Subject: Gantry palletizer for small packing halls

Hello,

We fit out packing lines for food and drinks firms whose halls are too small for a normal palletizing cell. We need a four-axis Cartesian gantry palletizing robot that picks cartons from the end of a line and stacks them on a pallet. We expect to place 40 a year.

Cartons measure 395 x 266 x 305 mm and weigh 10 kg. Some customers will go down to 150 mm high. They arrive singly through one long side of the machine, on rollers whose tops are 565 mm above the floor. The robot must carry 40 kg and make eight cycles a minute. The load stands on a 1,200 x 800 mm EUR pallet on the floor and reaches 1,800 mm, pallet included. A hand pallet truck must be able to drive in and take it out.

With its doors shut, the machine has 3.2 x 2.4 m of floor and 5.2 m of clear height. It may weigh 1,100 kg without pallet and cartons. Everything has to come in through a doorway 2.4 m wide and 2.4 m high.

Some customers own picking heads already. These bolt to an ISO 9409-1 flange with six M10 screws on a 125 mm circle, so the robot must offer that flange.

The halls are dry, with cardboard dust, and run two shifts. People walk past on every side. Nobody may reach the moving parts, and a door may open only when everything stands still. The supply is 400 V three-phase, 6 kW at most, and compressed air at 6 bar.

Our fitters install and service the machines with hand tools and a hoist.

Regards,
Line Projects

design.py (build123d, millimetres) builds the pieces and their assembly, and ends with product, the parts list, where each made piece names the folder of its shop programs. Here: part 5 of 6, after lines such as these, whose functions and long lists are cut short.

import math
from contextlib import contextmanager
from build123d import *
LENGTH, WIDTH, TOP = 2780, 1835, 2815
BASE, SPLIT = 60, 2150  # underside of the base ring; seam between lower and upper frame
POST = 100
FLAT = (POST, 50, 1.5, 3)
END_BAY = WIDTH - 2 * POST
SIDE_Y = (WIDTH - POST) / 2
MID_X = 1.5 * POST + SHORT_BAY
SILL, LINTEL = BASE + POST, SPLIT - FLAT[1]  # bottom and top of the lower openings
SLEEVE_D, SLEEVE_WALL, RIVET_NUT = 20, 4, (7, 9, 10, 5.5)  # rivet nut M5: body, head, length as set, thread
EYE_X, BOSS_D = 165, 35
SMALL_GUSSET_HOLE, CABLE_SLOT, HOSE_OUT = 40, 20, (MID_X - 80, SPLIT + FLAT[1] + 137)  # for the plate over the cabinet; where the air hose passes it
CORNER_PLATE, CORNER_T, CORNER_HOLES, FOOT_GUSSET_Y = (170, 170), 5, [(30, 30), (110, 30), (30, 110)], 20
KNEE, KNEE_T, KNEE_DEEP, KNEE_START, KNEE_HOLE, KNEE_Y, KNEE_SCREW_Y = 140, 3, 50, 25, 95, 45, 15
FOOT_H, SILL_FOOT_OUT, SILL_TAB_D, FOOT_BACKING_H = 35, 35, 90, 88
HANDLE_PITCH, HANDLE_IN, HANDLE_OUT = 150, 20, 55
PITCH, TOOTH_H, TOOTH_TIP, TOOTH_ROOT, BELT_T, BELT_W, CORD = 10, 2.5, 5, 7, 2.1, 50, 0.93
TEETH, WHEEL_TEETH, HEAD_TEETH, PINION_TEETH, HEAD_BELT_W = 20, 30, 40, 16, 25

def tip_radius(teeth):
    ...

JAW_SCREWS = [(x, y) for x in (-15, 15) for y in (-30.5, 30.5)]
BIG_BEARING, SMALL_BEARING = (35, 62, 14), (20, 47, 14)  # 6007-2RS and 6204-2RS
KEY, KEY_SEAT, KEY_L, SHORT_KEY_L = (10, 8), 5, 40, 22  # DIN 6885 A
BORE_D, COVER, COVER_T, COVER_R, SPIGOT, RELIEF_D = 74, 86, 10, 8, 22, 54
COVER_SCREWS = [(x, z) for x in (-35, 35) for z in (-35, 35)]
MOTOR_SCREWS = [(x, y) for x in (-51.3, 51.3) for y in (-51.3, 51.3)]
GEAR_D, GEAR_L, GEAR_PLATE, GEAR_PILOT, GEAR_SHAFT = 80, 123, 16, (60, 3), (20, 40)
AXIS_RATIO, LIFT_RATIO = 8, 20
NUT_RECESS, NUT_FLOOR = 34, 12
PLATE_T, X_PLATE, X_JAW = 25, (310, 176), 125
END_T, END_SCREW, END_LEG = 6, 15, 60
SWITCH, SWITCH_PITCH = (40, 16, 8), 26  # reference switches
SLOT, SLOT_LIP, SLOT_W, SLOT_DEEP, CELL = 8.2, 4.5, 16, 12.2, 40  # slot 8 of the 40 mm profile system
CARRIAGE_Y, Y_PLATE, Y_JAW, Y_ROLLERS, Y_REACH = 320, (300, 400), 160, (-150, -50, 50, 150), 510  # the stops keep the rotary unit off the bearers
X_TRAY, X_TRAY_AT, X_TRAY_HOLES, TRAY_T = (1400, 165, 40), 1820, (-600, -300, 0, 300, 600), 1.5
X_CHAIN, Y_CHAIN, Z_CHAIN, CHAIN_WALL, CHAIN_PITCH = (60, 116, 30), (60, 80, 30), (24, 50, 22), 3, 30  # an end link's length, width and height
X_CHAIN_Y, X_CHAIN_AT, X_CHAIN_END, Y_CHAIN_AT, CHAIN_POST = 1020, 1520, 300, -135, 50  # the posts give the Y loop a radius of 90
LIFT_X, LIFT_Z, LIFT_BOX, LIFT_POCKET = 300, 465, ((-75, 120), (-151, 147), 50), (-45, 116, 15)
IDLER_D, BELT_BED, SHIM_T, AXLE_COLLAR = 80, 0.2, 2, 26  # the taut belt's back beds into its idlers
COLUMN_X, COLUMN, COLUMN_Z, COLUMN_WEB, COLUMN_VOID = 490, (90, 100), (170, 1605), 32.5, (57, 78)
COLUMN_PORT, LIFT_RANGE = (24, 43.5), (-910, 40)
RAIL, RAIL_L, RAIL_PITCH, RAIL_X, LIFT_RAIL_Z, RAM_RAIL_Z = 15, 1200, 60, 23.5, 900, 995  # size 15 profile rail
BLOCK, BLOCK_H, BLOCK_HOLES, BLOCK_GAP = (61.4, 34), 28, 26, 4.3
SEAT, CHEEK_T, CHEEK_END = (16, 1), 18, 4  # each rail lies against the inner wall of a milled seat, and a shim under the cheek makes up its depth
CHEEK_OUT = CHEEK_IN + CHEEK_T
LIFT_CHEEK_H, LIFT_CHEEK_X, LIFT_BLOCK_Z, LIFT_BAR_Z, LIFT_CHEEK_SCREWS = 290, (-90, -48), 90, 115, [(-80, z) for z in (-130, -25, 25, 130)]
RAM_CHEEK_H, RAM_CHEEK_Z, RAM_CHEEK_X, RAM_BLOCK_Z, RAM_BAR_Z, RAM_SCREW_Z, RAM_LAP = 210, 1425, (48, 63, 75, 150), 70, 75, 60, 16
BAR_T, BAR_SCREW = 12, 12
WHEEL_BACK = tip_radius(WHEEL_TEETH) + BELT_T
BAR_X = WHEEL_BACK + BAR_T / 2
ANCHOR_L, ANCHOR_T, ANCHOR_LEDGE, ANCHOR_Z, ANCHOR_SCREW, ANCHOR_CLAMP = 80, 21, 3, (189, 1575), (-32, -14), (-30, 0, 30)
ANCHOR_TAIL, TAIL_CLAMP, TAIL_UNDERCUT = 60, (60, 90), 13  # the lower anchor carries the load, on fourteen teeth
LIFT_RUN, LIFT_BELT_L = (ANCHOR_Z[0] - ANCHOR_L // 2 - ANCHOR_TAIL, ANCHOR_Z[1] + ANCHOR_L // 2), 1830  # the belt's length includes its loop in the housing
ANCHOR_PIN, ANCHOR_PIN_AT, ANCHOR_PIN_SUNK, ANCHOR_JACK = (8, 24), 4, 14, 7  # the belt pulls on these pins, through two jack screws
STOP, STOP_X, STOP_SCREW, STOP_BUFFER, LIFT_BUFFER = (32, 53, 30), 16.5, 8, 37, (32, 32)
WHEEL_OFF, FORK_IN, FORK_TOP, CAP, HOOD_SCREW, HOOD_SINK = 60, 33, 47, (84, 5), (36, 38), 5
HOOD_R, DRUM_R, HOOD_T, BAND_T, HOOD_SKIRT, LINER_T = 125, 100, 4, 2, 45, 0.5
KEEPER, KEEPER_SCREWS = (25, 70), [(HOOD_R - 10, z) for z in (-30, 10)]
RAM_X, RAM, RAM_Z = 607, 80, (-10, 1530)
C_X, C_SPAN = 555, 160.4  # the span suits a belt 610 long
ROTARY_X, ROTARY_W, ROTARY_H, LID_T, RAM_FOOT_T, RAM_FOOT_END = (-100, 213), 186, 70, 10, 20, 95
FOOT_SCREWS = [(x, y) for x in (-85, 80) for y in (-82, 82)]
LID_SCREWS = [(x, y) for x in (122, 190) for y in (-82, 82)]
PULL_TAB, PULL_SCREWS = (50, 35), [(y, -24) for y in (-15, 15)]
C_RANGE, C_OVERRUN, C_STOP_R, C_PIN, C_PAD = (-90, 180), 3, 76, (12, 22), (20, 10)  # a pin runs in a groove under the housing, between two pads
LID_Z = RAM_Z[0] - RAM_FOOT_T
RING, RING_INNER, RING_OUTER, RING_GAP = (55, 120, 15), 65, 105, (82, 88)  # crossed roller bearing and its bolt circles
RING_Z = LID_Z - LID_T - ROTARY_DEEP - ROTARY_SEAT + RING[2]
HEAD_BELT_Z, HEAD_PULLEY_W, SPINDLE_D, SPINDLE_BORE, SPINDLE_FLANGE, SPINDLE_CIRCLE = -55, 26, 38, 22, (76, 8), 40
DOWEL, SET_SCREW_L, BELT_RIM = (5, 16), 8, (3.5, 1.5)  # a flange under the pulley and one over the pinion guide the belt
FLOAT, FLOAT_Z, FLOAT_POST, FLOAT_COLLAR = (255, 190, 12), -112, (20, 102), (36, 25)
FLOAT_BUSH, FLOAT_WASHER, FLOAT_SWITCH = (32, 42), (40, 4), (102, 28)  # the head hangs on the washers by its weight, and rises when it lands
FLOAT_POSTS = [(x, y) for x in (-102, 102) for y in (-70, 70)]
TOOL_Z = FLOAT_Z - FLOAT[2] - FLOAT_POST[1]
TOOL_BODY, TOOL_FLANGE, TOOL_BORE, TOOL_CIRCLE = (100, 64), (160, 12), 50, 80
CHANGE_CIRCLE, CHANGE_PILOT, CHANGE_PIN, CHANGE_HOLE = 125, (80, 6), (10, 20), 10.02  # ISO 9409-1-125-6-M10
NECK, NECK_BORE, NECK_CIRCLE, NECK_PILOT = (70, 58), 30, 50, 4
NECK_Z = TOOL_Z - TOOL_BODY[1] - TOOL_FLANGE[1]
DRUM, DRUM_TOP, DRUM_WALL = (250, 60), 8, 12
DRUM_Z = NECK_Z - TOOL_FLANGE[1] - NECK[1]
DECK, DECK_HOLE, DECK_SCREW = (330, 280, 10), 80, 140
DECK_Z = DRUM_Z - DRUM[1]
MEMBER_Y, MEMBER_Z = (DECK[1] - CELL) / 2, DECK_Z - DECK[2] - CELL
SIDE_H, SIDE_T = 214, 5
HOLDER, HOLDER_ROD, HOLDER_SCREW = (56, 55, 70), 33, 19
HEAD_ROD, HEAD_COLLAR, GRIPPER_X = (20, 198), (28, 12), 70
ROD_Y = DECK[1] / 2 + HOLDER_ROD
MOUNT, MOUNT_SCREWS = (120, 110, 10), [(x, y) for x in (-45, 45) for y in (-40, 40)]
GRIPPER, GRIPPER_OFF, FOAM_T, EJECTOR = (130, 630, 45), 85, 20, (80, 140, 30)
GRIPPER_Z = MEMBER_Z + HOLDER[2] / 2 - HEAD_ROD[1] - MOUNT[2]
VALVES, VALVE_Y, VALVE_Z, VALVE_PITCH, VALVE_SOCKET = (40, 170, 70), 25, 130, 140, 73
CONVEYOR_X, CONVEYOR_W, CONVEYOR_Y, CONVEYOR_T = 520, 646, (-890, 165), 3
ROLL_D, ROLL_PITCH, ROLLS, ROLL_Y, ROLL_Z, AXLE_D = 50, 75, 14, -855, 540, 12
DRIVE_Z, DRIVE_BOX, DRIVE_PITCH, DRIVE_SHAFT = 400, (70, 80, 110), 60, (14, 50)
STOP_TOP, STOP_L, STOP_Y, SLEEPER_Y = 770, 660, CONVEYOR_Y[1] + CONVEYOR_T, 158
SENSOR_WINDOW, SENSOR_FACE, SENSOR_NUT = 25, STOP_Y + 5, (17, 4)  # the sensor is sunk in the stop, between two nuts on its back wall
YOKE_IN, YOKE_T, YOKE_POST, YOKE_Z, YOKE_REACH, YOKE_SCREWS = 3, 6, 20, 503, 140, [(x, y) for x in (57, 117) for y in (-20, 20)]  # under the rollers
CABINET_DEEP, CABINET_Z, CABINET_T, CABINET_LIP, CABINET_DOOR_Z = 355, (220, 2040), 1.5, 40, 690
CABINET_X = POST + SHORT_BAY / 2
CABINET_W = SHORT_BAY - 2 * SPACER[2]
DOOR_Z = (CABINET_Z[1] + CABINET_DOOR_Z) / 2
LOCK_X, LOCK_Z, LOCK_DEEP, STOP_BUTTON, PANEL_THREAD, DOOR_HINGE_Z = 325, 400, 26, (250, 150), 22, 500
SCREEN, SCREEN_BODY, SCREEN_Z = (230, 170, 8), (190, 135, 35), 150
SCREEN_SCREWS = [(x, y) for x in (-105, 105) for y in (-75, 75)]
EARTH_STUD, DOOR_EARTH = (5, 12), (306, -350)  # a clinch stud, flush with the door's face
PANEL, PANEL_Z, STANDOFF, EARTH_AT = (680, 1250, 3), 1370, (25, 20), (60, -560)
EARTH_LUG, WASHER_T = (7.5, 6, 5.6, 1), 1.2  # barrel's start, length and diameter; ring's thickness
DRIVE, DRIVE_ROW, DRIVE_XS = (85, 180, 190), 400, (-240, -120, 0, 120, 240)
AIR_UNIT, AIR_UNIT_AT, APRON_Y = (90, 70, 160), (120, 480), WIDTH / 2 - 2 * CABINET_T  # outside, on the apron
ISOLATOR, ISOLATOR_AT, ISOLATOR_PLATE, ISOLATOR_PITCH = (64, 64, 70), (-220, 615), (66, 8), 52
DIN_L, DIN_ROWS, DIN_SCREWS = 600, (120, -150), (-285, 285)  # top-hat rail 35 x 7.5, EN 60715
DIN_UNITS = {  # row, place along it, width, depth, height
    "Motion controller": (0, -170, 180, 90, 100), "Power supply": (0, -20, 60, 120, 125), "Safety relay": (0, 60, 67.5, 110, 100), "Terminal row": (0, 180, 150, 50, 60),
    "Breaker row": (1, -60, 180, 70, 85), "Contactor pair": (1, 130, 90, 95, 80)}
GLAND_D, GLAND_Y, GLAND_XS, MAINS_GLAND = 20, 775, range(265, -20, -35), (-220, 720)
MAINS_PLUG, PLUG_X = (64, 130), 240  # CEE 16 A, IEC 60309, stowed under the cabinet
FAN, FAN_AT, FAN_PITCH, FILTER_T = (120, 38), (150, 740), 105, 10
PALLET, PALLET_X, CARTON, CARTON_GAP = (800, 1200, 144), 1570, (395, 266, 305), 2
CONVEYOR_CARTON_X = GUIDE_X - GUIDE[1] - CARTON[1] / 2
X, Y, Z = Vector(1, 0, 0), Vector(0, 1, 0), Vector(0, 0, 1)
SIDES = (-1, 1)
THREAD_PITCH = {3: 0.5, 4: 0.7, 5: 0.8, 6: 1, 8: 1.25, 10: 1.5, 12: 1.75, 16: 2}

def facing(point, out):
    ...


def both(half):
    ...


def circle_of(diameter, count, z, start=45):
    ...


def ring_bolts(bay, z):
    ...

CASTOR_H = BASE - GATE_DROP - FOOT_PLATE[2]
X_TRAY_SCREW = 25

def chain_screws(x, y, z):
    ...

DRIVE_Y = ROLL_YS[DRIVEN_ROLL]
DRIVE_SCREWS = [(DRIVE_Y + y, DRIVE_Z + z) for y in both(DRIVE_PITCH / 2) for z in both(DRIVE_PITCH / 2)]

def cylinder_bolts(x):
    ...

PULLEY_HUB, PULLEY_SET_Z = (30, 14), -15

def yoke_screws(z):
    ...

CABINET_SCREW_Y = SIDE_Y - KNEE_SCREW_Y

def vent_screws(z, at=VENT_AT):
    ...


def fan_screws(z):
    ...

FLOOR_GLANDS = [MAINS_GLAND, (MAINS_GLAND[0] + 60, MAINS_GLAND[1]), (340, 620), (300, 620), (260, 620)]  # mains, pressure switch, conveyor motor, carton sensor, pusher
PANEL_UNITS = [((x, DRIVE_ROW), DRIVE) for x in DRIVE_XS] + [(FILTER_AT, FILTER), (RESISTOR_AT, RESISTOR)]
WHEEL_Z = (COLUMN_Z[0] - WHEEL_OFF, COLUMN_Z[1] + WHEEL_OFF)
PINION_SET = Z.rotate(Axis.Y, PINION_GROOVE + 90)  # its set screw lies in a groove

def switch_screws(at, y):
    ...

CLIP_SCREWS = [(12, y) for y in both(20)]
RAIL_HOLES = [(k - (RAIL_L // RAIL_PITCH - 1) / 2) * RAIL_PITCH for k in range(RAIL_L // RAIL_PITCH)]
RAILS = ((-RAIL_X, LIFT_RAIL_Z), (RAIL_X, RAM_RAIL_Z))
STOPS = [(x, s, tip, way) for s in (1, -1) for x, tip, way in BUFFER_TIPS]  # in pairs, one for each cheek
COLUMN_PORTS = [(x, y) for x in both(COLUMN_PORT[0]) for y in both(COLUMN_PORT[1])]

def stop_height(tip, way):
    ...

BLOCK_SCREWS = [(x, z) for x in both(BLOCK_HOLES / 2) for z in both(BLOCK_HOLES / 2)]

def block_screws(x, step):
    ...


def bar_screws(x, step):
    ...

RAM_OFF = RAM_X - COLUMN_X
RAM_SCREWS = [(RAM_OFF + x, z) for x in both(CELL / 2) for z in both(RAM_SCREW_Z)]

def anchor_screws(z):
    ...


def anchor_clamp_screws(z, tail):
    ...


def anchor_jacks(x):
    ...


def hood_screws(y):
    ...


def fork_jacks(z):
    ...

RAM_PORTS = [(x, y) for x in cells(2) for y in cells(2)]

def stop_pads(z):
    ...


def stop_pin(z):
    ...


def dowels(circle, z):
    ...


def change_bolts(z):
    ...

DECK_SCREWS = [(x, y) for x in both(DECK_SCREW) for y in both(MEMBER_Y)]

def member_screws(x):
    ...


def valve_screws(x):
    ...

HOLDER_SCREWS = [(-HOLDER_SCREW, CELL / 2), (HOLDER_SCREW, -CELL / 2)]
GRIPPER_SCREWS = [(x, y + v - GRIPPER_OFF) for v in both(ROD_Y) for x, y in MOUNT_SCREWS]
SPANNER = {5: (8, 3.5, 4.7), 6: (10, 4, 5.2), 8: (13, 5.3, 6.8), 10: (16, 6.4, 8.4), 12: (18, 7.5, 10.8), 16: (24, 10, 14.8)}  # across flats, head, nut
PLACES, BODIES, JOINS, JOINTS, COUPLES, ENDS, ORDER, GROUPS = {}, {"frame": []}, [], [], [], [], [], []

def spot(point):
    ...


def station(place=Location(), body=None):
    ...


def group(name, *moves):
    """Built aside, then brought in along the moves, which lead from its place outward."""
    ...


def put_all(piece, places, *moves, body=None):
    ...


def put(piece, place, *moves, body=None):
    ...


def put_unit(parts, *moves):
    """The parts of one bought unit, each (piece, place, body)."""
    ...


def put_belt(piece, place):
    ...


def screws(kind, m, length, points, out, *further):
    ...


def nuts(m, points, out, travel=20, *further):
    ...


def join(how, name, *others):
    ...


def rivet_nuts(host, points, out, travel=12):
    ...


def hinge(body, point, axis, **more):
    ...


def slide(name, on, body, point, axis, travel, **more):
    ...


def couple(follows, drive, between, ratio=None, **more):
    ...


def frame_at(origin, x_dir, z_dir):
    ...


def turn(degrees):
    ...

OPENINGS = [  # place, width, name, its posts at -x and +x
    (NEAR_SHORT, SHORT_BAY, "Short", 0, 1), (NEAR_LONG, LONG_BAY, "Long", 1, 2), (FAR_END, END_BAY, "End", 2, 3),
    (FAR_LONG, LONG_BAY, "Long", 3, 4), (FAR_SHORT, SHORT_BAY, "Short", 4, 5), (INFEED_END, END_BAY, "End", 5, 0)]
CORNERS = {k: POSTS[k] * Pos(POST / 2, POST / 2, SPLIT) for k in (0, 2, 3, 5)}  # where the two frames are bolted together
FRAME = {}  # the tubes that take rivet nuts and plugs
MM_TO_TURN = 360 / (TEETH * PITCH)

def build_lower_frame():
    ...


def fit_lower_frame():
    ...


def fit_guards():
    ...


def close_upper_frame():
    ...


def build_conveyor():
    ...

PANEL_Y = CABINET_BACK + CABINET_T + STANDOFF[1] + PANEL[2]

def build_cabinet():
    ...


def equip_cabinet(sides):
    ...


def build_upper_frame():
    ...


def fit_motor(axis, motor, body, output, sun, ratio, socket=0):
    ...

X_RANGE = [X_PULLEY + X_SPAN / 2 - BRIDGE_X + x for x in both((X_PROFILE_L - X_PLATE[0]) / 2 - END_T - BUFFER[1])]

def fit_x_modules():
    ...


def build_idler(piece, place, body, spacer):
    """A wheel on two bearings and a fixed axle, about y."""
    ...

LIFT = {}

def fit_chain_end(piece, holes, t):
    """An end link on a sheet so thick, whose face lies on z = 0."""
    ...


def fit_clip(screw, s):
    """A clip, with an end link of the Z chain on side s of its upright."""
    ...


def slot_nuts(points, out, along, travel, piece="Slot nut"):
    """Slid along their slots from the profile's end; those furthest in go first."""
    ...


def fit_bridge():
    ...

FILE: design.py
def build_wheel_end(s):
    """A wheel in its forks at the origin, on the column's end below it."""
    body, hood = "Z wheel top" if s > 0 else "Z wheel bottom", s > 0
    with group("wheel fork", Z * 80):
        with group("wheel"):
            wheel = build_idler("Telescope wheel", Rot(0, 90 + 180 / WHEEL_TEETH * (s < 0), 0), body, "Wheel spacer")
        if hood:
            with group("hood", Z * 200):
                cheeks = [put("Hood cheek", Pos(0, FORK_IN - HOOD_T))]
                band = put("Hood band", Location(), Y * -80)
                cheeks.append(put("Hood cheek", Pos(0, -FORK_IN), Y * -30))
                join("weld", band, *cheeks)
                join("glue", band, put("Hood liner", Location(), Z * 200))
                for angle in (0, 180):
                    with station(turn(angle)):
                        put("Chain keeper", Location(), X * 40)
                        for side in SIDES:
                            screws("Button screw", 4, 6, [(x, side * (FORK_IN + BAND_T), z) for x, z in KEEPER_SCREWS], Y * side)
        for angle in (0, 180):
            with station(turn(angle)):
                put("Wheel fork", Location(), Y * 40)
                screws("Bolt", 6, 16, fork_jacks(SPANNER[6][1] - WHEEL_OFF), -Z)  # their heads stand on the column's end
                if hood:
                    screws("Screw", 4, 16, hood_screws(COLUMN[1] / 2 - HOOD_SINK), Y)
                put("Axle cap", facing((0, COLUMN[1] / 2, 0), Y), Y * 20)
                screws("Button screw", 8, 20, [(0, COLUMN[1] / 2 + CAP[1] - 1, 0)], Y)
    screws("Screw", 6, 130, [(x, y, FORK_TOP) for x, y in COLUMN_PORTS], Z)  # they lock the setting
    return wheel


def build_cheeks(piece, s, block_z, bar_z):
    """Two cheeks on the blocks of the rails at side s of x, with two clamps on the telescope belt between them."""
    jaws = []
    for z in both(bar_z):
        with station(frame_at((s * WHEEL_BACK, 0, z), Z, X * s)):
            jaws.append(put("Belt jaw", Pos(0, 0, -BELT_T), Z * 60))
            put("Clamp bar", Location(), Z * 60)
            screws("Screw", 5, 25, [(x, y, BAR_T) for x, y in JAW_SCREWS], Z)
    for angle in (0, 180):
        with station(Rot(angle, 0, 0)):
            cheek = put(piece, Location(), Y * 60)
            screws("Screw", 4, 16, [(x, y - 7.5, z) for x, y, z in block_screws(s * RAIL_X, block_z)], Y)
            screws("Screw", 6, 50, [(x, y - 7, z) for x, y, z in bar_screws(s * BAR_X, bar_z)], Y)
            LIFT[piece, angle] = cheek
    return jaws


def build_column():
    half = COLUMN[1] / 2
    column = put("Column profile", Location())
    for s in SIDES:
        for (x, z), body, middle, pitch in zip(RAILS, ("carriage", "ram"), (LIFT_Z, RAM_CHEEK_Z), (LIFT_BLOCK_Z, RAM_BLOCK_Z)):
            with station(Pos(x, s * (half - SEAT[1])) * turn(90 - 90 * s)):
                put("Profile rail", Pos(0, 0, z), Y * 30)
                screws("Screw", 4, 20, [(0, RAIL - 5.3, z + u) for u in RAIL_HOLES], Y)
                for u in both(pitch):
                    put("Guide block", Pos(0, 0, middle + u), Z * 1500, body=body)
                    put("Cheek shim", Pos(0, 0, middle + u), Y * 20, body=body)
    tips = []
    for x, s, tip, way in STOPS:
        with station(frame_at((x, s * half, stop_height(tip, way)), X * s * way, Z * way)):
            put("Stop block", Location(), Y * 60)
            screws("Screw", 6, 50, [(u, 40, 0) for u in both(STOP_SCREW)], Y)
            tips.append(put("Lift buffer", Pos(0, STOP_BUFFER, STOP[2] / 2), Z * 12))
    wheels = []
    for s, z in zip(SIDES, WHEEL_Z):
        with station(Pos(0, 0, z) * Rot(0, 90 - 90 * s, 0)):
            wheels.append(build_wheel_end(s))
    with station(Pos(0, 0, LIFT_Z), "carriage"):
        fixed_jaws = build_cheeks("Lift cheek", -1, LIFT_BLOCK_Z, LIFT_BAR_Z)
    with station(Pos(0, 0, RAM_CHEEK_Z), "ram"):
        ram_jaws = build_cheeks("Ram cheek", 1, RAM_BLOCK_Z, RAM_BAR_Z)
    loop = put_belt("Telescope belt", Pos(0, 0, WHEEL_Z[1]) * Rot(0, 90, 0))
    land = -COLUMN[0] / 2 - ANCHOR_T
    anchors = [(frame_at((land, 0, z), Z * s, -X), ANCHOR_TAIL * (s < 0)) for s, z in zip(SIDES, ANCHOR_Z)]
    for place, tail in anchors:
        with station(place):
            join("press", column, *put_all("Anchor pin", [Pos(ANCHOR_PIN_AT, y, -ANCHOR_T - ANCHOR_PIN_SUNK) for y in both(COLUMN_PORT[1])], Z * 40))
            put("Long belt anchor" if tail else "Belt anchor", Location(), Z * 60)
            screws("Screw", 6, 30, anchor_screws(-ANCHOR_LEDGE), Z)
            screws("Screw", 6, 40, anchor_jacks(ANCHOR_PIN_AT + ANCHOR_PIN[0] / 2 + 40), X, *[X * tail] * bool(tail))  # tensions the belt
    lift = put("Lift belt", Pos(land, 0, LIFT_RUN[0]), X * -100)
    for place, tail in anchors:
        with station(place * Pos(0, 0, BELT_T)):
            join("clamp", lift, put("Long anchor pad" if tail else "Anchor pad", Location(), Z * 60))
            screws("Screw", 5, 25, anchor_clamp_screws(BAR_T, tail), Z)
    wheel_turn = 360 / (WHEEL_TEETH * PITCH)
    slide("Z", "carriage", "column", (-RAIL_X, 0, LIFT_Z), Z, list(LIFT_RANGE), after={"X": X_RANGE[1] - 120, "Y": -CARRIAGE_Y})  # clear of conveyor and pallet; the head goes twice as far
    slide("Z ram", "column", "ram", (RAIL_X, 0, RAM_CHEEK_Z), Z, list(LIFT_RANGE))
    couple("Z pulley", "Z", [lift, LIFT["pulley"]], MM_TO_TURN, belt=LIFT["loop"])
    for name in ("Z idler lower", "Z idler upper"):
        couple(name, "Z", [LIFT[name], lift], -360 / (math.pi * IDLER_D), friction=True)
    for body, wheel, fixed_jaw, ram_jaw in zip(("Z wheel bottom", "Z wheel top"), wheels, fixed_jaws, ram_jaws):
        couple(body, "Z", [fixed_jaw, wheel], -wheel_turn, belt=loop)  # these jaws stand, and the axles move
        couple("Z ram", body, [wheel, ram_jaw], -1 / wheel_turn, belt=loop)
    ENDS.extend({"joint": "Z", "at": end, "between": [tip, LIFT["Lift cheek", 0]]} for end, tip in zip(LIFT_RANGE[::-1], tips))


def build_rotary_unit():
    put("Rotary housing", Pos(0, 0, LID_Z - LID_T))
    with station(Pos(0, 0, RING_Z)):
        put_unit([("Slewing ring outer", Location(), None), ("Slewing ring inner", Location(), "head")], Z * 100)
        screws("Screw", 5, 20, circle_of(RING_OUTER, 8, -5.4, 0), Z)
        with station(body="head"):
            spindle = put("Spindle", turn(-90), Z * 100)
            screws("Screw", 5, 20, circle_of(RING_INNER, 8, SPINDLE_FLANGE[1], 0), Z)
    with station(frame_at((0, 0, HEAD_BELT_Z), X, -Y)):
        with station(body="head"):
            put("Short key", frame_at((0, 0, SPINDLE_D / 2 - KEY_SEAT), Z, Y), Z * 15, Y * 60)
            pulley = put("Head pulley", Location(), Y * 60)
            join("press", pulley, spindle)  # the bush's two screws wedge it tight; they are turned from above, before the lid goes on
    put_all("Stop pad", [facing(p, -Z) for p in stop_pads(LID_Z - LID_T - ROTARY_H + C_PAD[1])], Z * -30)
    with station(Pos(0, 0, LID_Z)):
        put("Motor plate", Location(), Z * 50)
        screws("Screw", 8, 25, [(x, y, 0) for x, y in LID_SCREWS], Z)
        put("Pull tab", Pos(ROTARY_X[1]), X * 30)
        screws("Screw", 6, 16, [(ROTARY_X[1] + END_T, y, z) for y, z in PULL_SCREWS], X)
        screws("Screw", 6, 20, [(ROTARY_X[1] + END_T, 0, -LID_T / 2)], X)  # tensions the belt
    with station(Pos(C_SPAN, 0, LID_Z) * turn(90)):
        with group("head gearbox", Z * 80):
            _, output, sun = put_unit([("Lift gearbox", Location(), None), ("Lift gearbox output", Location(), "C pinion"), ("Lift gearbox input", Location(), "C rotor")])
            with station(frame_at((0, 0, HEAD_BELT_Z - LID_Z), -Y, -X), "C pinion"):
                pinion = put("Head pinion", Location(), Y * -50)
                screws("Set screw", 5, SET_SCREW_L, [PINION_SET * (GEAR_SHAFT[0] / 2 + SET_SCREW_L)], PINION_SET, PINION_SET * 20)
        screws("Screw", 6, 20, [(x, y, COVER_T) for x, y in COVER_SCREWS], Z, Z * GEAR_L)
        hinge("C pinion", (0, 0, 0), Z)
        fit_motor("C", "Head", "C pinion", output, sun, LIFT_RATIO)
    belt = put_belt("Head belt", frame_at((0, 0, HEAD_BELT_Z), X, -Y))  # through the open top, under the pinion and up on it, then down over the pulley
    put("Rotary lid", Pos(0, 0, LID_Z), Z * 50, X * -100)
    JOINTS.append({"name": "C", "type": "hinge", "on": "ram", "moves": "head", "at": spot((0, 0, RING_Z)), "axis": [0, 0, 1], "range": list(C_RANGE)})
    couple("C pinion", "C", [pinion, pulley], HEAD_TEETH / PINION_TEETH, belt=belt)


def build_tool_carrier():
    plate = put("Upper plate", Pos(0, 0, FLOAT_Z))
    join("press", plate, put("Stop pin", Pos(stop_pin(FLOAT_Z - FLOAT[2])[0]), Z * 30))
    for x, y in FLOAT_POSTS:
        with station(Pos(x, y, TOOL_Z)), group("post", Z * -50):
            post = put("Plate post", Location())
            collar = put("Post collar", Pos(0, 0, FLOAT_POST[1] - FLOAT_COLLAR[1]), Z * 40)
            join("press", post, collar)
    screws("Countersunk screw", 8, 25, [(x, y, FLOAT_Z) for x, y in FLOAT_POSTS], Z)
    return collar


def fit_dowels(host, circle, z, out):
    join("press", host, *put_all("Dowel", [Pos(p) for p in dowels(circle, z - DOWEL[1] / 2)], out * 20))


def build_tool_flange():
    flange = put("Tool flange", Pos(0, 0, TOOL_Z))
    fit_dowels(flange, TOOL_CIRCLE, TOOL_Z, Z)
    plate = put("Lower plate", Pos(0, 0, TOOL_Z + FLOAT[2]), Z * 30)
    screws("Screw", 8, 25, circle_of(TOOL_CIRCLE, 4, TOOL_Z + FLOAT[2]), Z)
    bushes = put_all("Float bush", [Pos(x, y, TOOL_Z) for x, y in FLOAT_POSTS], Z * 50)
    join("press", plate, *bushes)
    with station(frame_at((*FLOAT_SWITCH, TOOL_Z), Y, -X)):  # loses sight of its washer when the head has landed
        put("Reference switch", Location(), Y * 30)
        screws("Screw", 4, 12, switch_screws((0, 0), SWITCH[2] - 4.5), Y)
    return plate, bushes[-1]


def build_head():
    neck = put("Head neck", Pos(0, 0, NECK_Z))
    join("press", neck, put("Flange pin", Pos(CHANGE_CIRCLE / 2, 0, NECK_Z - CHANGE_PIN[1] / 2), Z * 30))
    fit_dowels(neck, NECK_CIRCLE, DRUM_Z, -Z)
    drum = put("Head drum", Pos(0, 0, DRUM_Z), Z * -30)
    screws("Screw", 8, 25, circle_of(NECK_CIRCLE, 4, DRUM_Z - DRUM_TOP), -Z)
    fit_dowels(drum, DRUM[0] - DRUM_WALL, DECK_Z, -Z)
    with group("head deck", Z * -30):
        put("Head deck", Pos(0, 0, DECK_Z))
        for angle in (0, 180):
            with station(turn(angle)):
                put("Head member", Pos(0, MEMBER_Y, MEMBER_Z), Z * -30)
                slot_nuts([(x, MEMBER_Y, DECK_Z - DECK[2]) for x in both(DECK_SCREW)], Z, X, DECK[0])
                slot_nuts([(x + u, DECK[1] / 2, MEMBER_Z + v) for x in both(GRIPPER_X) for u, v in HOLDER_SCREWS], Y, X, DECK[0])
        screws("Screw", 8, 20, [(x, y, DECK_Z) for x, y in DECK_SCREWS], Z)
    screws("Screw", 6, 20, circle_of(DRUM[0] - DRUM_WALL, 4, DECK_Z - DECK[2]), -Z)
    for angle in (0, 180):
        with station(turn(angle) * Pos(0, 0, MEMBER_Z)):
            with group("head side", X * 30), station(Pos(DECK[0] / 2)):
                put("Head side", Location())
                if not angle:
                    put("Valve island", Pos(SIDE_T, VALVE_Y, VALVE_Z), X * 30)
                    screws("Screw", 5, 16, valve_screws(0), -X)
            screws("Button screw", 8, 20, member_screws(DECK[0] / 2 + SIDE_T), X)
            for x in both(GRIPPER_X):
                with station(Pos(x, DECK[1] / 2)):
                    put("Rod holder", Location(), Y * 30)
                    screws("Screw", 8, 40, [(u, HOLDER[1] - 25, v) for u, v in HOLDER_SCREWS], Y)
                    put("Gripper rod", Pos(0, HOLDER_ROD, HOLDER[2] / 2), Z * 220)
                    screws("Bolt", 8, 16, [(0, HOLDER_ROD + HEAD_ROD[0] / 2 + 16, 0)], Y)
    rods = [(x, y, GRIPPER_Z) for x in both(GRIPPER_X) for y in both(ROD_Y)]
    put_all("Gripper mount", [Pos(p) for p in rods], Z * -30)
    screws("Countersunk screw", 10, 25, rods, -Z)
    for x in both(GRIPPER_X):
        with station(Pos(x, GRIPPER_OFF, GRIPPER_Z)):
            join("glue", *put_unit([("Area gripper", Location(), None), ("Gripper foam", Pos(0, 0, -GRIPPER[2]), None)], Z * -30))
            screws("Screw", 6, 20, [(u, v, MOUNT[2]) for u, v in GRIPPER_SCREWS], Z)


def fit_lift():
    with station(Pos(COLUMN_X, CARRIAGE_Y, TOP), "column"):
        with group("column", X * 300):
            build_column()
        with station(Pos(0, 0, LIFT_Z), "carriage"):
            for s in SIDES:
                screws("Screw", 8, 50, [(x, s * (CHEEK_OUT - 9), z) for x, z in LIFT_CHEEK_SCREWS], Y * s)
        with station(body="ram"):
            with group("ram", X * 300):
                put("Ram profile", Pos(RAM_OFF))
                for s in SIDES:
                    slot_nuts([(x, s * RAM / 2, RAM_CHEEK_Z + z) for x, z in RAM_SCREWS], Y * s, Z, 200)
                put("Ram foot", Pos(C_X - COLUMN_X, 0, LID_Z), Z * -30)
                screws("Screw", 8, 30, [(RAM_OFF + x, y, LID_Z + 9) for x, y in RAM_PORTS], -Z)
                with station(Pos(RAM_OFF + CELL / 2 - CLIP_SCREWS[0][0], 0, RAM_Z[1])):
                    fit_clip(20, -1)
            for s in SIDES:
                screws("Screw", 8, 20, [(x, s * (RAM / 2 + RAM_LAP - 7), RAM_CHEEK_Z + z) for x, z in RAM_SCREWS], Y * s)
    with station(Pos(C_X, CARRIAGE_Y, TOP), "ram"):
        with group("rotary unit", Z * -30, X * 600):
            build_rotary_unit()
        for s in SIDES:
            screws("Screw", 8, 45, [(x, y, RAM_Z[0]) for x, y in FOOT_SCREWS if y * s > 0], Z, Y * s * 200)
        with station(body="head"):
            join("press", put("Dowel", turn(-90) * Pos(SPINDLE_CIRCLE / 2, 0, FLOAT_Z - DOWEL[1] / 2), Z * -20), "Spindle-1")
            with group("tool carrier", Z * -50):
                collar = build_tool_carrier()
            screws("Screw", 6, 25, circle_of(SPINDLE_CIRCLE, 4, FLOAT_Z - FLOAT[2]), -Z)
            with group("tool flange", Z * -60), station(body="tool"):
                plate, bush = build_tool_flange()
            washers = put_all("Stop washer", [Pos(x, y, TOOL_Z) for x, y in FLOAT_POSTS], Z * -20)
            screws("Bolt", 8, 20, [(x, y, TOOL_Z - FLOAT_WASHER[1]) for x, y in FLOAT_POSTS], -Z)
        rise = FLOAT_POST[1] - FLOAT_COLLAR[1] - FLOAT_BUSH[1]
        slide("float", "head", "tool", (0, 0, TOOL_Z), Z, [0, rise], holds_by="load")
        ENDS.extend([{"joint": "float", "at": 0, "between": [plate, washers[0]]}, {"joint": "float", "at": rise, "between": [bush, collar]}])
        with station(body="tool"):
            with group("head", Z * -15, Y * -200, X * 800):
                build_head()
            for s in SIDES:
                screws("Bolt", 10, 25, [p for p in change_bolts(NECK_Z - TOOL_FLANGE[1]) if p[1] * s > 0], -Z, Y * s * 200)


CARTON_Y = STOP_Y - CARTON[0] / 2


def cartons_overlap(*names):
    places = [PLACES["Carton"][int(name.split("-")[1]) - 1] for name in names]
    sizes = [CARTON[:2] if round(p.orientation.Z) % 180 == 0 else CARTON[1::-1] for p in places]
    gap = places[0].position - places[1].position
    return all(abs(d) < (u + v) / 2 - 10 for d, u, v in zip((gap.X, gap.Y), *sizes))


def load_pallet():
    length, width, height = CARTON
    below = [put("Pallet", Pos(PALLET_X), Z * 200)]
    a, b = length + CARTON_GAP, width + CARTON_GAP
    first = -(3 * b + a) / 2
    layer = [Pos(x, first + (k + 0.5) * b) for k in range(3) for x in both(a / 2 + 4)] + [Pos(k * b, first + 3 * b + a / 2) * turn(90) for k in (-1, 0, 1)]
    for k in range(3):
        names = put_all("Carton", [Pos(PALLET_X, 0, PALLET[2] + k * height) * turn(180 * k) * place for place in layer], Z * 400)
        for name in names:
            join("rests", name, *[other for other in below if not k or cartons_overlap(name, other)])
        below = names
    put("Carton", Pos(CONVEYOR_CARTON_X, CARTON_Y, ROLL_Z + ROLL_D / 2) * turn(90), Y * -1200)


def build_machine():
    with group("lower frame"):
        build_lower_frame()
    fit_lower_frame()
    with station(Pos(CONVEYOR_X)):
        build_conveyor()
    put_all("Bolt sleeve", [place * Pos(p) for place, bay, *_ in OPENINGS for p in ring_bolts(bay, SPLIT)], Z * 60)
    with group("upper frame", Z * 100):
        build_upper_frame()
    for place, bay, *_ in OPENINGS:
        with station(place):
            screws("Bolt", 10, 110, ring_bolts(bay, SPLIT + FLAT[1]), Z)
            nuts(10, ring_bolts(bay, LINTEL), -Z)
    for corner in CORNERS.values():
        with station(corner):
            screws("Bolt", 10, 25, [(x, y, CORNER_T) for x, y in CORNER_HOLES], Z, Z * 100)
            nuts(10, [(x, y, -CORNER_T) for x, y in CORNER_HOLES], -Z, 60)
    put("Mains plug", facing((PLUG_X, MAINS_GLAND[1], MAINS_PLUG[0] / 2), -X), Z * 500, Y * 400)
    with station(Pos(CABINET_X)):
        with group("cabinet", Y * 400):
            sides = build_cabinet()
        equip_cabinet(sides)
    fit_x_modules()
    put_all("Eye bolt", [Pos(x, y, TOP) for x in (EYE_X, LENGTH - EYE_X) for y in both(SIDE_Y)], Z * 40)
    with station(Pos(X_TRAY_AT, (WIDTH + X_TRAY[1]) / 2, TOP - POST / 2 - X_TRAY_SCREW)):
        rivet_nuts(FRAME["far beam"], [(x, -X_TRAY[1] / 2, X_TRAY_SCREW) for x in X_TRAY_HOLES], Y)
        put("X tray", Location(), Y * 50)
        screws("Screw", 5, 12, [(x, TRAY_T - X_TRAY[1] / 2, X_TRAY_SCREW) for x in X_TRAY_HOLES], Y)
        with station(Pos(X_CHAIN_AT - X_TRAY_AT, X_CHAIN_Y - (WIDTH + X_TRAY[1]) / 2, TRAY_T)):
            fit_chain_end("X chain end", chain_screws(0, 0, 0), TRAY_T)
    fit_bridge()
    fit_lift()
    fit_guards()
    close_upper_frame()
    load_pallet()


def copies(piece, shape):
    return [place * shape for place in PLACES[piece]]


def threads(points, out, m, depth, male=False, pitch=None):
    return [{"male": male, "d": m, "pitch": pitch or THREAD_PITCH[m], "from": list(Vector(p)), "to": list(Vector(p) - out * depth)} for p in points]


def bought(name, material, finish, grams, *tapped, **more):
    return {"bought": name, "material": material, "finish": finish, "grams": grams, **({"threads": sum(tapped, [])} if tapped else {}), **more}


def belt(width, length, grams):
    return bought(f"timing belt AT10, {width} wide, high-capacity polyurethane (460 N a tooth) with high-flex steel cords, {length}", "rubber", "black rubber", grams, flexible=True)


def gearbox(name, ratio, torque):
    unit = f"planetary gearbox size 80, {ratio}:1, {torque} N m ({1.6 * torque:.0f} peak, {2 * torque} in an emergency stop), clamp hub for a 130 servo"
    return {f"{name} gearbox": bought(unit, "steel", "aluminium", 2000, threads([(x, y, GEAR_L) for x, y in MOTOR_SCREWS], Z, 8, GEAR_PLATE)),
            f"{name} gearbox output": bought(unit, "steel", "ground steel", 800), f"{name} gearbox input": bought(unit, "steel", "ground steel", 400)}


def servo(name, rating, grams):
    unit = f"AC servo motor frame 130, 400 V, 3000 rpm, {rating}, multi-turn absolute encoder"
    return {f"{name} motor": bought(unit, "aluminium", "black paint", 0.7 * grams), f"{name} rotor": bought(unit, "steel", "ground steel", 0.3 * grams)}


def ball_bearing(name, code, size, grams):
    unit = f"ball bearing {code}, {size[0]} x {size[1]} x {size[2]}"
    return {f"{name} bearing {ring}": bought(unit, "bearing steel", "ground steel", share * grams) for ring, share in (("inner", 0.4), ("outer", 0.6))}


BLACK, RED = "#2b2a2a paint", "#d8261e paint"

MADE = {  # material and finish
    ("mild steel S235", BLACK): ["Corner post", "Middle post", "Button post", "Gate sill", "Gate packer", "Pallet guide", "Pallet guide arm", "Pallet stop", "Upper post",
        "Short base rail", "Long base rail", "End base rail", "Short middle rail", "Long middle rail",
        "End middle rail", "Short upper rail", "Long upper rail", "End upper rail", "Base tie", "Sleeper", "Cross skid", "Skid", "Long beam", "End beam", "Bearer", "Eye boss",
        "Module pad", "Large gusset", "Small gusset", "Corner plate", "Knee bracket", "Foot plate", "Foot backing", "Sill tab", "Door stile", "Long bar", "Long lock bar", "Short lock bar",
        "Short bar", "Long guard rail", "Short guard rail", "Long handle bar", "Short handle bar", "Kick plate", "Door stop", "Conveyor leg", "Conveyor side",
        "Conveyor drive side", "Conveyor end", "Stop post", "Stop tie", "Carton stop", "Panel standoff", "X end plate", "Y end plate", "Tray arm", "Motor shelf", "Carriage shelf",
        "Hood cheek", "Cable clip", "Handle plate", "Pull tab"],
    ("steel DC01", BLACK): ["X tray", "Y tray", "Hood band", "Cabinet side", "Cabinet back", "Cabinet roof", "Cabinet floor", "Cabinet apron", "Cabinet door",
        "Sealing frame", "Cover strip", "Chain keeper", "Cable plate"],
    ("mild steel S235", RED): ["Guide bracket"],
    ("mild steel S235", "zinc steel"): ["Cross shaft", "Guide post", "Bolt sleeve", "Spacer", "Pusher yoke", "Stop washer"],
    ("aluminium 5052-H32", "aluminium"): ["Mounting panel"],
    ("stainless steel 304", "stainless steel"): ["Carton guide", "Entry guide", "Pusher plate", "Gripper rod", "Cheek shim"],
    ("PC", "clear"): ["Long pane", "Short pane", "Infeed pane", "Short upper pane", "Long upper pane", "End upper pane"],
    ("steel C45", "blackened steel"): ["Short shaft", "X shaft", "Y shaft", "Idler axle", "Spindle"],
    ("aluminium 6063-T6", "anodised aluminium"): ["X profile", "Bridge profile", "Column profile", "Ram profile", "Head member", "Clamping lug", "Belt jaw", "Y belt jaw", "Belt anchor", "Long belt anchor"],
    ("aluminium 6061-T6", "anodised aluminium"): ["X housing", "Y housing", "Closed cover", "Open cover", "Y carriage", "Belt pad", "Y belt pad", "Y stop", "Module shim", "Lift housing front",
        "Lift housing back", "Lift idler", "Lift cheek", "Ram cheek", "Clamp bar", "Anchor pad", "Long anchor pad", "Stop block", "Pulley spacer", "Wheel spacer", "Axle cap",
        "Ram foot", "Upper plate", "Lower plate", "Post collar", "Tool flange", "Head neck", "Head drum", "Head deck", "Head side", "Gripper mount"],
    ("aluminium 6061-T6", "black anodised"): ["X carriage", "Bridge saddle", "Wheel fork", "Rotary housing", "Rotary lid", "Motor plate", "Rod holder", "X strike plate", "Y strike plate"],
}
RAIL_UNIT, RING_UNIT = "profile rail and carriage 15, standard, 1200 long, 11.4 kN", "slewing bearing 55 x 120 x 15, crossed rollers, sealed, static 29.5 kN"
GRIPPER_UNIT, ROLLER_UNIT = "vacuum area gripper 130 x 630 with ejector and blow-off, check valves, gauge and foam, 6 bar, 110 l/min", "conveyor roller 50 x 640, three grooves, axle 12 tapped M8"
PUSHER_UNIT = "rodless cylinder 25 with guide, stroke stop, two reed switches and 5/3 valve 24 V with its centre exhausted, 6 bar, 646 long"
CURTAIN_UNIT = "safety light curtain type 4, 30 mm resolution, 350 high, lets a carton's outline pass, 24 V"
ISOLATOR_UNIT = "main switch, four-pole isolator 400 V 25 A for panel mounting, padlockable handle"
LOCK_UNIT, WORM_UNIT = "quarter-turn cabinet lock 22", "worm gear motor 400 V 180 W, 140 rpm, 9 N m"
BOUGHT = {
    **servo("Axis", "1 kW, 3.2 N m", 5500), **servo("Lift", "2 kW, 6.4 N m, 24 V spring brake 8 N m", 9500), **servo("Head", "400 W, 1.3 N m", 3800),
    **gearbox("Axis", AXIS_RATIO, 50), **gearbox("Lift", LIFT_RATIO, 120),
    **ball_bearing("Shaft", "6007-2RS", BIG_BEARING, 155), **ball_bearing("Idler", "6204-2RS", SMALL_BEARING, 105),
    "X belt": belt(BELT_W, "4980 long", 1450), "Y belt": belt(BELT_W, "3940 long", 1140), "Telescope belt": belt(BELT_W, "3410 long", 990),
    "Lift belt": belt(BELT_W, f"open, {LIFT_BELT_L} long", 420), "Lift belt loop": belt(BELT_W, f"open, {LIFT_BELT_L} long", 110), "Head belt": belt(HEAD_BELT_W, "endless, 610 long", 90),
    "Belt pulley": bought("timing pulley AT10, 20 teeth, 50 mm belt, bore 35, keyway", "aluminium 6061", "aluminium", 260),
    "Telescope wheel": bought("toothed idler AT10, 30 teeth, 50 mm belt, seats 47", "aluminium 6061", "black anodised", 720),
    "Head pulley": bought("timing pulley AT10, 40 teeth, 25 mm belt, one flange, with taper clamping bush 1610, bore 38, keyway", "aluminium 6061", "aluminium", 900),
    "Head pinion": bought("timing pulley AT10, 16 teeth, 25 mm belt, one flange, bore 20, keyway, set screw hole", "aluminium 6061", "aluminium", 90,
                          threads([PINION_SET * (tip_radius(PINION_TEETH) - 3)], PINION_SET, 5, tip_radius(PINION_TEETH) - 3 - GEAR_SHAFT[0] / 2)),
    "Key": bought("parallel key DIN 6885 A 10 x 8 x 40", "steel C45", "steel", 24), "Short key": bought("parallel key DIN 6885 A 10 x 8 x 22", "steel C45", "steel", 12),
    "Idler shim": bought("shim ring DIN 988 20 x 28 x 2", "spring steel", "steel", 4),
    "Shaft coupling": bought("clamp coupling 30 x 55 x 60, 120 N m", "aluminium 7075", "aluminium", 300),
    "X rod": bought("hardened and ground guide shaft 10 h6 x 2276", "bearing steel", "chrome", 1403), "Y rod": bought("hardened and ground guide shaft 10 h6 x 1728", "bearing steel", "chrome", 1065),
    **{name: bought(f"U-groove track roller 42 for shaft 10, on {stud} stud M12", "bearing steel", "ground steel", 240, threads([(0, 0, PLATE_T - 1)], Z, 12, PLATE_T + 1 - NUT_FLOOR, True))
       for name, stud in (("Track roller", "a concentric"), ("Eccentric roller", "an eccentric"))},
    "Anchor pin": bought("hardened dowel pin 8 m6 x 24, ISO 8734", "bearing steel", "ground steel", 9.4),
    "Profile rail": bought(RAIL_UNIT, "bearing steel", "ground steel", 1740),
    "Guide block": bought(RAIL_UNIT, "bearing steel", "ground steel", 180, threads([(x, BLOCK_H, z) for x, z in BLOCK_SCREWS], Y, 4, 5.5)),
    "Slewing ring outer": bought(RING_UNIT, "bearing steel", "ground steel", 631),
    "Slewing ring inner": bought(RING_UNIT, "bearing steel", "ground steel", 369, threads(circle_of(RING_INNER, 8, 0, 0), Z, 5, RING[2])),
    "Buffer": bought("cellular polyurethane buffer 40 x 40 with stud M8, 80 J in 30 mm", "rubber", "black rubber", 45, threads([(0, 0, 0)], Z, 8, 6, True)),
    "Lift buffer": bought("polyurethane buffer 32 x 32 with stud M6, 45 J in 12 mm", "rubber", "black rubber", 36, threads([(0, 0, 0)], Z, 6, 6, True)),
    "Stop pad": bought("polyurethane buffer 20 x 10 with stud M5", "rubber", "black rubber", 7, threads([(0, 0, 0)], Z, 5, 6, True)),
    "Plate post": bought("hardened and ground guide shaft 20 h6 x 102, both ends tapped M8", "bearing steel", "chrome", 236, threads([(0, 0, 0)], -Z, 8, 20), threads([(0, 0, FLOAT_POST[1])], Z, 8, 20)),
    "Float bush": bought("linear plain bush 20 x 32 x 42, aluminium with a PTFE liner, 20 MPa", "aluminium", "anodised aluminium", 55),
    "X chain end": bought("end link with strain relief of an energy chain, 116 wide, R 90, 1.4 m", "PA6", "black plastic", 45),
    "Y chain end": bought("end link with strain relief of an energy chain, 80 wide, R 90, 1 m", "PA6", "black plastic", 37),
    "Z chain end": bought("end link with strain relief of a gliding energy chain, 50 wide, R 100, 1.5 m", "PA6", "black plastic", 9),
    "Chain post": bought("hexagon spacer M6 x 50, both ends tapped", "steel", "zinc steel", 28, threads([(0, 0, 0)], -Z, 6, 14), threads([(0, 0, CHAIN_POST)], Z, 6, 14)),
    "Hood liner": bought("self-adhesive stainless steel wear strip 50 x 0.5", "stainless steel", "stainless steel", 80),
    **{name: bought(f"T-slot nut for profile, slot 8, M{m}, steel", "mild steel", "zinc steel", 12, threads([(0, 0, 1.2 - SLOT_LIP)], Z, m, 7.6)) for name, m in (("Slot nut", 8), ("Switch nut", 4))},
    "Corner bracket": bought("die-cast corner bracket 40 x 40 x 28, slot 8", "aluminium", "aluminium", 40),
    "Reference switch": bought("inductive proximity switch 40 x 16 x 8, range 4 mm, 24 V", "PBT", "black plastic", 20),
    "Area gripper": bought(GRIPPER_UNIT, "aluminium", "aluminium", 3300, threads([(x, y, 0) for x, y in GRIPPER_SCREWS], Z, 6, 11)),
    "Gripper foam": bought(GRIPPER_UNIT, "foam", "black rubber", 180),
    "Valve island": bought("valve island 24 V 5 W, 6 bar: supply module, two ejector valves, two vacuum switches, two M12 sockets", "PA6", "black plastic", 950, threads([(0, y, 0) for y in both(VALVE_PITCH / 2)], -X, 5, 14)),
    "Levelling foot": bought("bolt-down levelling foot M16 x 160, base 100, lug for an M12 floor anchor, 800 kg", "steel", "zinc steel", 700, threads([(0, 0, FOOT_H + 160)], Z, 16, 160, True)),
    "Sill castor": bought("ball castor, nylon ball 40 in a steel cup 56, 46 high, stud M10 x 25, 60 kg", "steel", "zinc steel", 380, threads([(0, 0, CASTOR_H + 25)], Z, 10, 25, True)),
    "Eye bolt": bought("eye bolt DIN580 M16, 700 kg, steel C15E, zinc-plated", "forged steel C15E", "zinc steel", 273, threads([(0, 0, 0)], Z, 16, 27, True)),
    **{f"Door hinge {half}": bought("weld-on hinge 14 x 80, captive pin", "mild steel", BLACK, 55) for half in ("pin", "socket")},
    "Handle": bought("bridge handle 150, inserts M6", "PA6", "#e0281e plastic", 90, threads([(x, 0, 0) for x in (0, HANDLE_PITCH)], Y, 6, 12)),
    "Door interlock": bought("guard lock switch, RFID-coded, spring locks and 24 V unlocks, 2000 N, door stop, escape release, two channels", "PA6", "black plastic", 330),
    "Interlock tongue": bought("RFID-coded actuator tongue for a guard lock", "stainless steel", "stainless steel", 45),
    "Curtain sender": bought(CURTAIN_UNIT + ", sender", "aluminium", "black paint", 350), "Curtain receiver": bought(CURTAIN_UNIT + ", receiver", "aluminium", "black paint", 350),
    "Stop station": bought("control station 24 V: mushroom emergency stop switch with two break contacts, and reset button", "PC", "#e8c21a plastic", 220),
    "Roller tube": bought(ROLLER_UNIT, "steel", "chrome", 1250),
    "Roller axle": bought(ROLLER_UNIT, "steel", "zinc steel", 570, *[threads([(0, 0, s * CONVEYOR_W / 2)], Z * s, 8, 15) for s in SIDES]),
    "Pusher cylinder": bought(PUSHER_UNIT, "aluminium", "aluminium", 2100, threads(cylinder_bolts(0), -X, 6, 15), threads(cylinder_bolts(CONVEYOR_W), X, 6, 15)),
    "Pusher slide": bought(PUSHER_UNIT, "aluminium", "aluminium", 450, threads([(x + YOKE_IN, y, z) for x, y, z in yoke_screws(YOKE_Z)], Z, 6, 12)),
    "Roller belt": bought("round drive belt 6 mm, endless, 270 long", "rubber", "#c0281e plastic", 10, flexible=True),
    "Conveyor belt": bought("round drive belt 6 mm, endless, 395 long", "rubber", "#c0281e plastic", 14, flexible=True),
    "Conveyor motor": bought(WORM_UNIT, "aluminium", "aluminium", 5400, threads([(0, y - DRIVE_Y, z - DRIVE_Z) for y, z in DRIVE_SCREWS], -X, 6, 12)),
    "Conveyor pulley": bought("round-belt pulley 50 for 6 mm, bore 14, keyway, set screw hole", "aluminium 6061", "aluminium", 85, threads([(0, PULLEY_HUB[0] / 2, PULLEY_SET_Z)], Y, 5, SET_SCREW_L)),
    "Conveyor motor shaft": bought(WORM_UNIT, "steel", "steel", 400),
    "Carton sensor": bought("photoelectric sensor M12 x 1, 24 V", "brass", "nickel", 30, threads([(0, 0, 45)], Z, 12, 45, True, 1)),
    "Sensor nut": bought("lock nut M12 x 1", "brass", "nickel", 5, threads([(0, 0, SENSOR_NUT[1])], Z, 12, SENSOR_NUT[1], False, 1)),
    "Servo drive": bought("servo drive 400 V, 8 A, 24 A peak, safe stop 1, safe torque off, safely limited position, brake output", "PC", "dark grey plastic", 2700),
    "Conveyor inverter": bought("frequency inverter 400 V 0.37 kW, safe torque off", "PC", "dark grey plastic", 1500),
    "Mains filter": bought("three-phase mains filter 400 V 16 A", "steel", "zinc steel", 1200), "Braking resistor": bought("braking resistor 68 ohm 400 W", "aluminium", "aluminium", 1300),
    "Air unit": bought("filter regulator with lockable shut-off valve and pressure switch, G3/8, 6 bar", "aluminium", "aluminium", 700),
    "DIN rail": bought("top-hat rail 35 x 7.5 x 600, EN 60715", "steel", "zinc steel", 200),
    "Motion controller": bought("motion PLC with fieldbus and 32 inputs and outputs, 24 V, rail clip", "PC", "dark grey plastic", 700),
    "Power supply": bought("power supply 400 V to 24 V 240 W, rail clip", "aluminium", "aluminium", 1000),
    "Safety relay": bought("configurable safety relay, two channels, standstill monitor, guard lock outputs, 24 V, rail clip", "PC", "yellow plastic", 300),
    "Terminal row": bought("row of terminals 4 mm2 with earth terminals, rail clip", "PA6", "grey plastic", 300),
    "Isolator": bought(ISOLATOR_UNIT, "PA6", "grey plastic", 200, threads([(x, 0, 0) for x in both(ISOLATOR_PITCH / 2)], Y, 4, 14)),
    "Isolator handle": bought(ISOLATOR_UNIT, "PA6", "red plastic", 60),
    "Roof vent": bought("hooded roof vent with filter mat 260 x 80, IP54", "ABS", "black plastic", 260, threads(vent_screws(0, (0, 0)), -Z, 4, 12)),
    "Fan filter": bought("inlet filter with mat for a 120 fan, IP54", "ABS", "black plastic", 50),
    "Door gasket": bought("self-adhesive EPDM foam strip 12 x 6", "foam", "black rubber", 45),
    "Breaker row": bought("circuit breakers 400 V 16 A, 6 A and 2 A with fuse function, rail clip", "PA6", "white plastic", 1100),
    "Contactor pair": bought("two contactors 400 V 18 A, 24 V coils, rail clip", "PA6", "grey plastic", 900),
    "Cabinet fan": bought("fan 120 x 38, 24 V 6 W", "PBT", "black plastic", 290, threads([(x - FAN_AT[0], y - FAN_AT[1], 0) for x, y, _ in fan_screws(0)], -Z, 4, 12)),
    "Cable gland": bought("cable gland M20 x 1.5", "PA6", "black plastic", 10, threads([(0, 0, 0)], Z, GLAND_D, 10, True, 1.5)),
    "Gland nut": bought("lock nut M20 x 1.5", "PA6", "black plastic", 2, threads([(0, 0, 4)], Z, GLAND_D, 4, False, 1.5)),
    "Cabinet lock": bought(LOCK_UNIT, "zinc", "black paint", 40, threads([(0, 0, 0)], Z, PANEL_THREAD, LOCK_DEEP - 1, True, 1.5)),
    "Lock spindle": bought(LOCK_UNIT, "zinc", "zinc steel", 20, threads([(0, 0, -LOCK_DEEP - 2.5)], -Z, 6, 14)),
    "Lock tongue": bought("cam 56 for a quarter-turn lock, square 8", "steel", "zinc steel", 40),
    "Panel nut": bought("lock nut M22 x 1.5", "brass", "nickel", 8, threads([(0, 0, 5)], Z, PANEL_THREAD, 5, False, 1.5)),
    "Stop button": bought("mushroom emergency stop switch M22, 24 V, two break contacts", "PA6", "red plastic", 70, threads([(0, 0, 0)], Z, PANEL_THREAD, 15, True, 1.5)),
    "Touch panel": bought("touch panel 7 inch, 24 V 10 W, Ethernet, screwed from behind", "aluminium", "black plastic", 900, threads([(x, y, 0) for x, y in SCREEN_SCREWS], -Z, 4, SCREEN[2] - 1.5)),
    "Earth stud": {"bought": "STUD M5x12"},
    "Rivet nut": bought("blind rivet nut M5, countersunk head, sheet 1.5-3.5, steel", "steel", "zinc steel", 1.6, threads([(0, 0, RIVET_NUT[3] - RIVET_NUT[2])], Z, 5, RIVET_NUT[3])),
    "Earth lug": bought("crimp ring terminal M5, 4-6 mm2", "copper", "tin", 1.4), "Spring washer": bought("spring lock washer M5, DIN 127 B, 5.1 x 9.2 x 1.2", "spring steel", "zinc steel", 0.4),
    "Tube plug": bought("ribbed plug for tube 60 x 40", "HDPE", "black plastic", 14), "Mains plug": bought("CEE mains plug 400 V 16 A, five pins", "PA6", "red plastic", 180),
    "Flange pin": bought("hardened and ground diamond dowel pin 10 x 20, shank p6, head 9.98", "bearing steel", "ground steel", 9),
    "Dowel": {"bought": "ISO2338 5x16"}, "Stop pin": {"bought": "ISO2338 12x22"}, "Pane screw": {"bought": "TAPPING 4.8x13"},
    "Pallet": bought("EUR pallet 1200 x 800", "pine", "pine", 25000, prop=True), "Carton": bought("filled carton 395 x 266 x 305", "card", "#c9966c paint", 10000, prop=True),
}
STANDARDS = {"Screw": "ISO4762", "Button screw": "ISO7380", "Countersunk screw": "ISO10642", "Set screw": "ISO4026", "Bolt": "ISO4017", "Nut": "ISO4032"}

# Electrics
# Supply 400 V 3~ N PE, 16 A (6 kW): plug, floor gland, isolator, breakers, mains filter, two contactors in series, then the five drives.
# PE goes to the earth terminals, and from there by a lead each to the mounting panel, the cabinet with the frame, and the door; each motor has it in its cable.
# Masked bolt faces carry it on to the upper frame and the conveyor.
# 24 V 10 A from the power supply, behind its breaker: motion controller, touch panel, safety relay, guard locks, light curtain, contactor coils, Z brake, valves, sensors and fan.
# X, Y, Z and C motors (peak 8, 8, 15 and 4 A): one 8 A / 24 A servo drive each, by a hybrid cable with power, brake and encoder cores. The Z drive works the brake and the braking resistor.
# Conveyor motor (0.6 A): the inverter, by a screened cable through the floor. From drive to drive run the mains, and a link with fieldbus, 24 V and torque-off cores.
# Reference switches, carton sensor, pressure switch, pusher valve with its reed switches, and valve island: inputs and outputs of the controller, one cable each.
# The valve island's cable also carries its two vacuum switches and the touch-down switch; the head lifts only when the grippers in use hold their vacuum.
# Stop button, stop station, light curtain and the four guard locks, two channels each: safety relay. It has the drives brake under control, then drops their torque,
# the contactors and the Z brake, and vents the pusher; the vacuum stays on. It powers the locks open only once all axes stand, and resets only from the stop station,
# which looks into the cell. The drives' safely limited position keeps the head off the guards and the cabinet, and 120 mm from the cables' slot over it.
# The outputs for the pusher valve's two coils take their 24 V from the safety relay, with the contactors; without it the valve centres and vents both chambers.
# Air 6 bar: air unit outside the cabinet, one hose to the pusher's valve and one along all axes to the valve island; from there one to each ejector,
# and a sensing hose back from each gripper's chamber to its vacuum switch.
# On X, Y and Z the cables run in energy chains, and at the cabinet door they hang in a loop; they are drawn as single runs
POWER, HEAD_POWER, FEED, SIGNAL, SENSOR, WIRE, AIR, SENSE = 12, 10, 13, 7, 6, 6, 8, 4  # cable diameters
LANE, RISER_Y, FRONT_Y = 16, WIDTH / 2 + 9, PANEL_Y + 250
CABLES = []


def cable(d, *runs, finish="black rubber", sheath=0):
    """Each run is a body and the corners of the way along it; the corners are rounded to 3 d. Between two runs the cable moves."""
    through = []
    for body, *corners in runs:
        corners = [Vector(p) for p in corners]
        ways = [(b - a).normalized() for a, b in zip(corners, corners[1:])]
        points = [(corners[0], ways[0])]
        for corner, before, after in zip(corners[1:], ways, ways[1:]):
            reach = 3.1 * max(d, sheath) * math.tan(math.radians(before.get_angle(after)) / 2)
            points += [(corner - before * reach, before), (corner + after * reach, after)]
        through += [[body, [round(v, 1) for v in p], [round(v, 3) for v in way]] for p, way in points + [(corners[-1], ways[-1])]]
    CABLES.append({"d": d, "finish": finish, "through": through})


def terminal(name, k, side):
    """The k-th terminal from the middle of a unit on a rail, in its upper (1) or lower (-1) row."""
    row, x, _, deep, height = DIN_UNITS[name]
    return Vector(CABINET_X + x + 18 * k, PANEL_Y + 0.6 * deep, PANEL_Z + DIN_ROWS[row] + side * (height / 4 + 11.5))


def plug(k, side, shift=0):
    (x, z), (_, deep, height) = PANEL_UNITS[k]
    return Vector(CABINET_X + x, PANEL_Y + deep + 12, PANEL_Z + z + side * height / 4 + shift)


def forward(point):
    return Vector(point.X, FRONT_Y, point.Z)


def to_roof(start, k):
    x = CABINET_X + GLAND_XS[k]
    return [start, forward(start), *[Vector(x, FRONT_Y, PANEL_Z + DRIVE_ROW)] * (start.Z < PANEL_Z + DRIVE_ROW - 100), (x, GLAND_Y, CABINET_Z[1] - 65)]


def to_floor(start, k):
    x, y = CABINET_X + FLOOR_GLANDS[k][0], FLOOR_GLANDS[k][1]
    return [start, forward(start), (x, FRONT_Y, CABINET_DOOR_Z - 30), (x, y, CABINET_Z[0] + 150)], x, y


def air_port(s):
    return Vector(CABINET_X + AIR_UNIT_AT[0] + s * AIR_UNIT[0] / 2, APRON_Y + AIR_UNIT[1] / 2, AIR_UNIT_AT[1] + 22)


UNDER_CABINET = (SILL + CABINET_Z[0]) / 2


def from_air_unit(k):
    """The k-th hose from the air unit's outlet, down and in under the cabinet."""
    start = air_port(1)
    x = start.X + 30 + 12 * k
    return [start, (x, start.Y, start.Z), (x, start.Y, UNDER_CABINET), (x, END_BAY / 2 - 10, UNDER_CABINET)]


def to_x_tray(start, k):
    """Out of the roof, up the back of the middle post, and along the X tray to the chain's fixed end. Without a start: the air, which stays outside the cabinet."""
    x, riser, y = CABINET_X + GLAND_XS[k], MID_X + (2.5 - k) * LANE, lane_y(k)
    over, floor, inside = SPLIT + FLAT[1] + 12, TOP - POST / 2 - X_TRAY_SCREW + 13, END_BAY / 2 - 10
    if start is None:
        way = [*from_air_unit(0), (riser, inside, UNDER_CABINET), (riser, inside, over), (HOSE_OUT[0], inside, HOSE_OUT[1]), (HOSE_OUT[0], RISER_Y, HOSE_OUT[1])]
    else:
        way = [*to_roof(start, k), (x, GLAND_Y, over), (x, RISER_Y, over)]
    return ("frame", *way, (riser, RISER_Y, over + 200), (riser, RISER_Y, floor - 250), (riser, y, floor), (X_CHAIN_AT + X_CHAIN[0] / 2, y, floor))


def isolator_terminal(side):
    return Vector(CABINET_X + ISOLATOR_AT[0], APRON_Y - CABINET_T - ISOLATOR[2], ISOLATOR_AT[1] + 22 * side)


def lane_y(k):
    return X_CHAIN_Y + (k - 2.5) * LANE


def lay_cabinet_wires():
    fan, reach, lift = Vector(CABINET_X + FAN_AT[0], FAN_AT[1], CABINET_Z[0] + FAN[1]), sum(EARTH_LUG[:2]), EARTH_LUG[2] / 2
    links = [
        (terminal("Breaker row", -3.5, -1), plug(5, 1)), (plug(5, -1), terminal("Contactor pair", -1, -1)),
        (terminal("Contactor pair", -1, 1), plug(4, -1, -12)), (terminal("Breaker row", 1.5, -1), terminal("Power supply", 0, -1)),
        (terminal("Power supply", 0, 1), terminal("Terminal row", -2.5, 1)), (terminal("Terminal row", -1.5, 1), terminal("Motion controller", 4.5, 1)),
        (terminal("Terminal row", 0.5, -1), terminal("Safety relay", -1, -1)), (terminal("Safety relay", 1, -1), terminal("Contactor pair", 2, 1)),
        (terminal("Safety relay", 1, -1), terminal("Motion controller", 4.5, -1)),
        (terminal("Safety relay", 0, -1), plug(0, -1)), (terminal("Motion controller", -4.5, 1), plug(0, -1, 12)), (plug(2, -1), plug(6, 1))]
    switched, breaker = isolator_terminal(1), terminal("Breaker row", -3.5, 1)
    cable(WIRE, ("frame", switched, switched - Y * 40, switched + Vector(0, -40, 100), forward(switched) + Z * 200, forward(breaker), breaker))
    links += [(plug(k, -1, shift), plug(k + 1, -1, shift)) for k in range(4) for shift in both(12)]
    for a, b in links:
        cable(WIRE, ("frame", a, forward(a), forward(b), b))
    supply = terminal("Power supply", 1, -1)
    cable(WIRE, ("frame", supply, forward(supply), forward(fan) + Z * 150, fan + Z * 100, fan))
    on_panel = Vector(CABINET_X + EARTH_AT[0], PANEL_Y + lift + 1, PANEL_Z + EARTH_AT[1] + reach)
    on_frame = Vector(CABINET_X + CABINET_W / 2 - CABINET_T - lift - 1, CABINET_SCREW_Y, SILL + KNEE_HOLE + reach)
    for k, lug, near in ((2.5, on_panel, forward(on_panel) + Z * 120), (3.5, on_frame, forward(on_frame) + Vector(-120, 0, 300))):
        pe = terminal("Terminal row", k, -1)
        cable(WIRE, ("frame", pe, forward(pe), near, lug + Z * 35, lug), finish="green plastic")
    inside, hinge_side = WIDTH / 2 - 40, CABINET_X + DOOR_EARTH[0]

    def to_door(start, k, *on_door, **finish):
        """It hangs in a loop beside the hinges."""
        x = hinge_side - 8 * k
        cable(WIRE, ("frame", start, forward(start), (x, FRONT_Y, start.Z), (x, FRONT_Y, DOOR_Z - 100)), ("cabinet door", (x, inside, DOOR_Z - 130), *on_door), **finish)

    lug = Vector(hinge_side, WIDTH / 2 - CABINET_T - lift - 1, DOOR_Z + DOOR_EARTH[1] + reach)
    to_door(terminal("Terminal row", 3.5, 1), 0, lug + Z * 40, lug, finish="green plastic")
    sockets = [Vector(CABINET_X - STOP_BUTTON[0], inside, DOOR_Z + STOP_BUTTON[1]), Vector(CABINET_X, WIDTH / 2 - SCREEN_BODY[2], DOOR_Z + SCREEN_Z - 40)]
    starts = [terminal("Safety relay", -1, 1), terminal("Motion controller", -3.5, 1)]
    for k, (start, socket) in enumerate(zip(starts, sockets), 1):
        to_door(start, k, (hinge_side - 8 * k, inside - 25, socket.Z), (socket.X, inside - 25, socket.Z), socket)
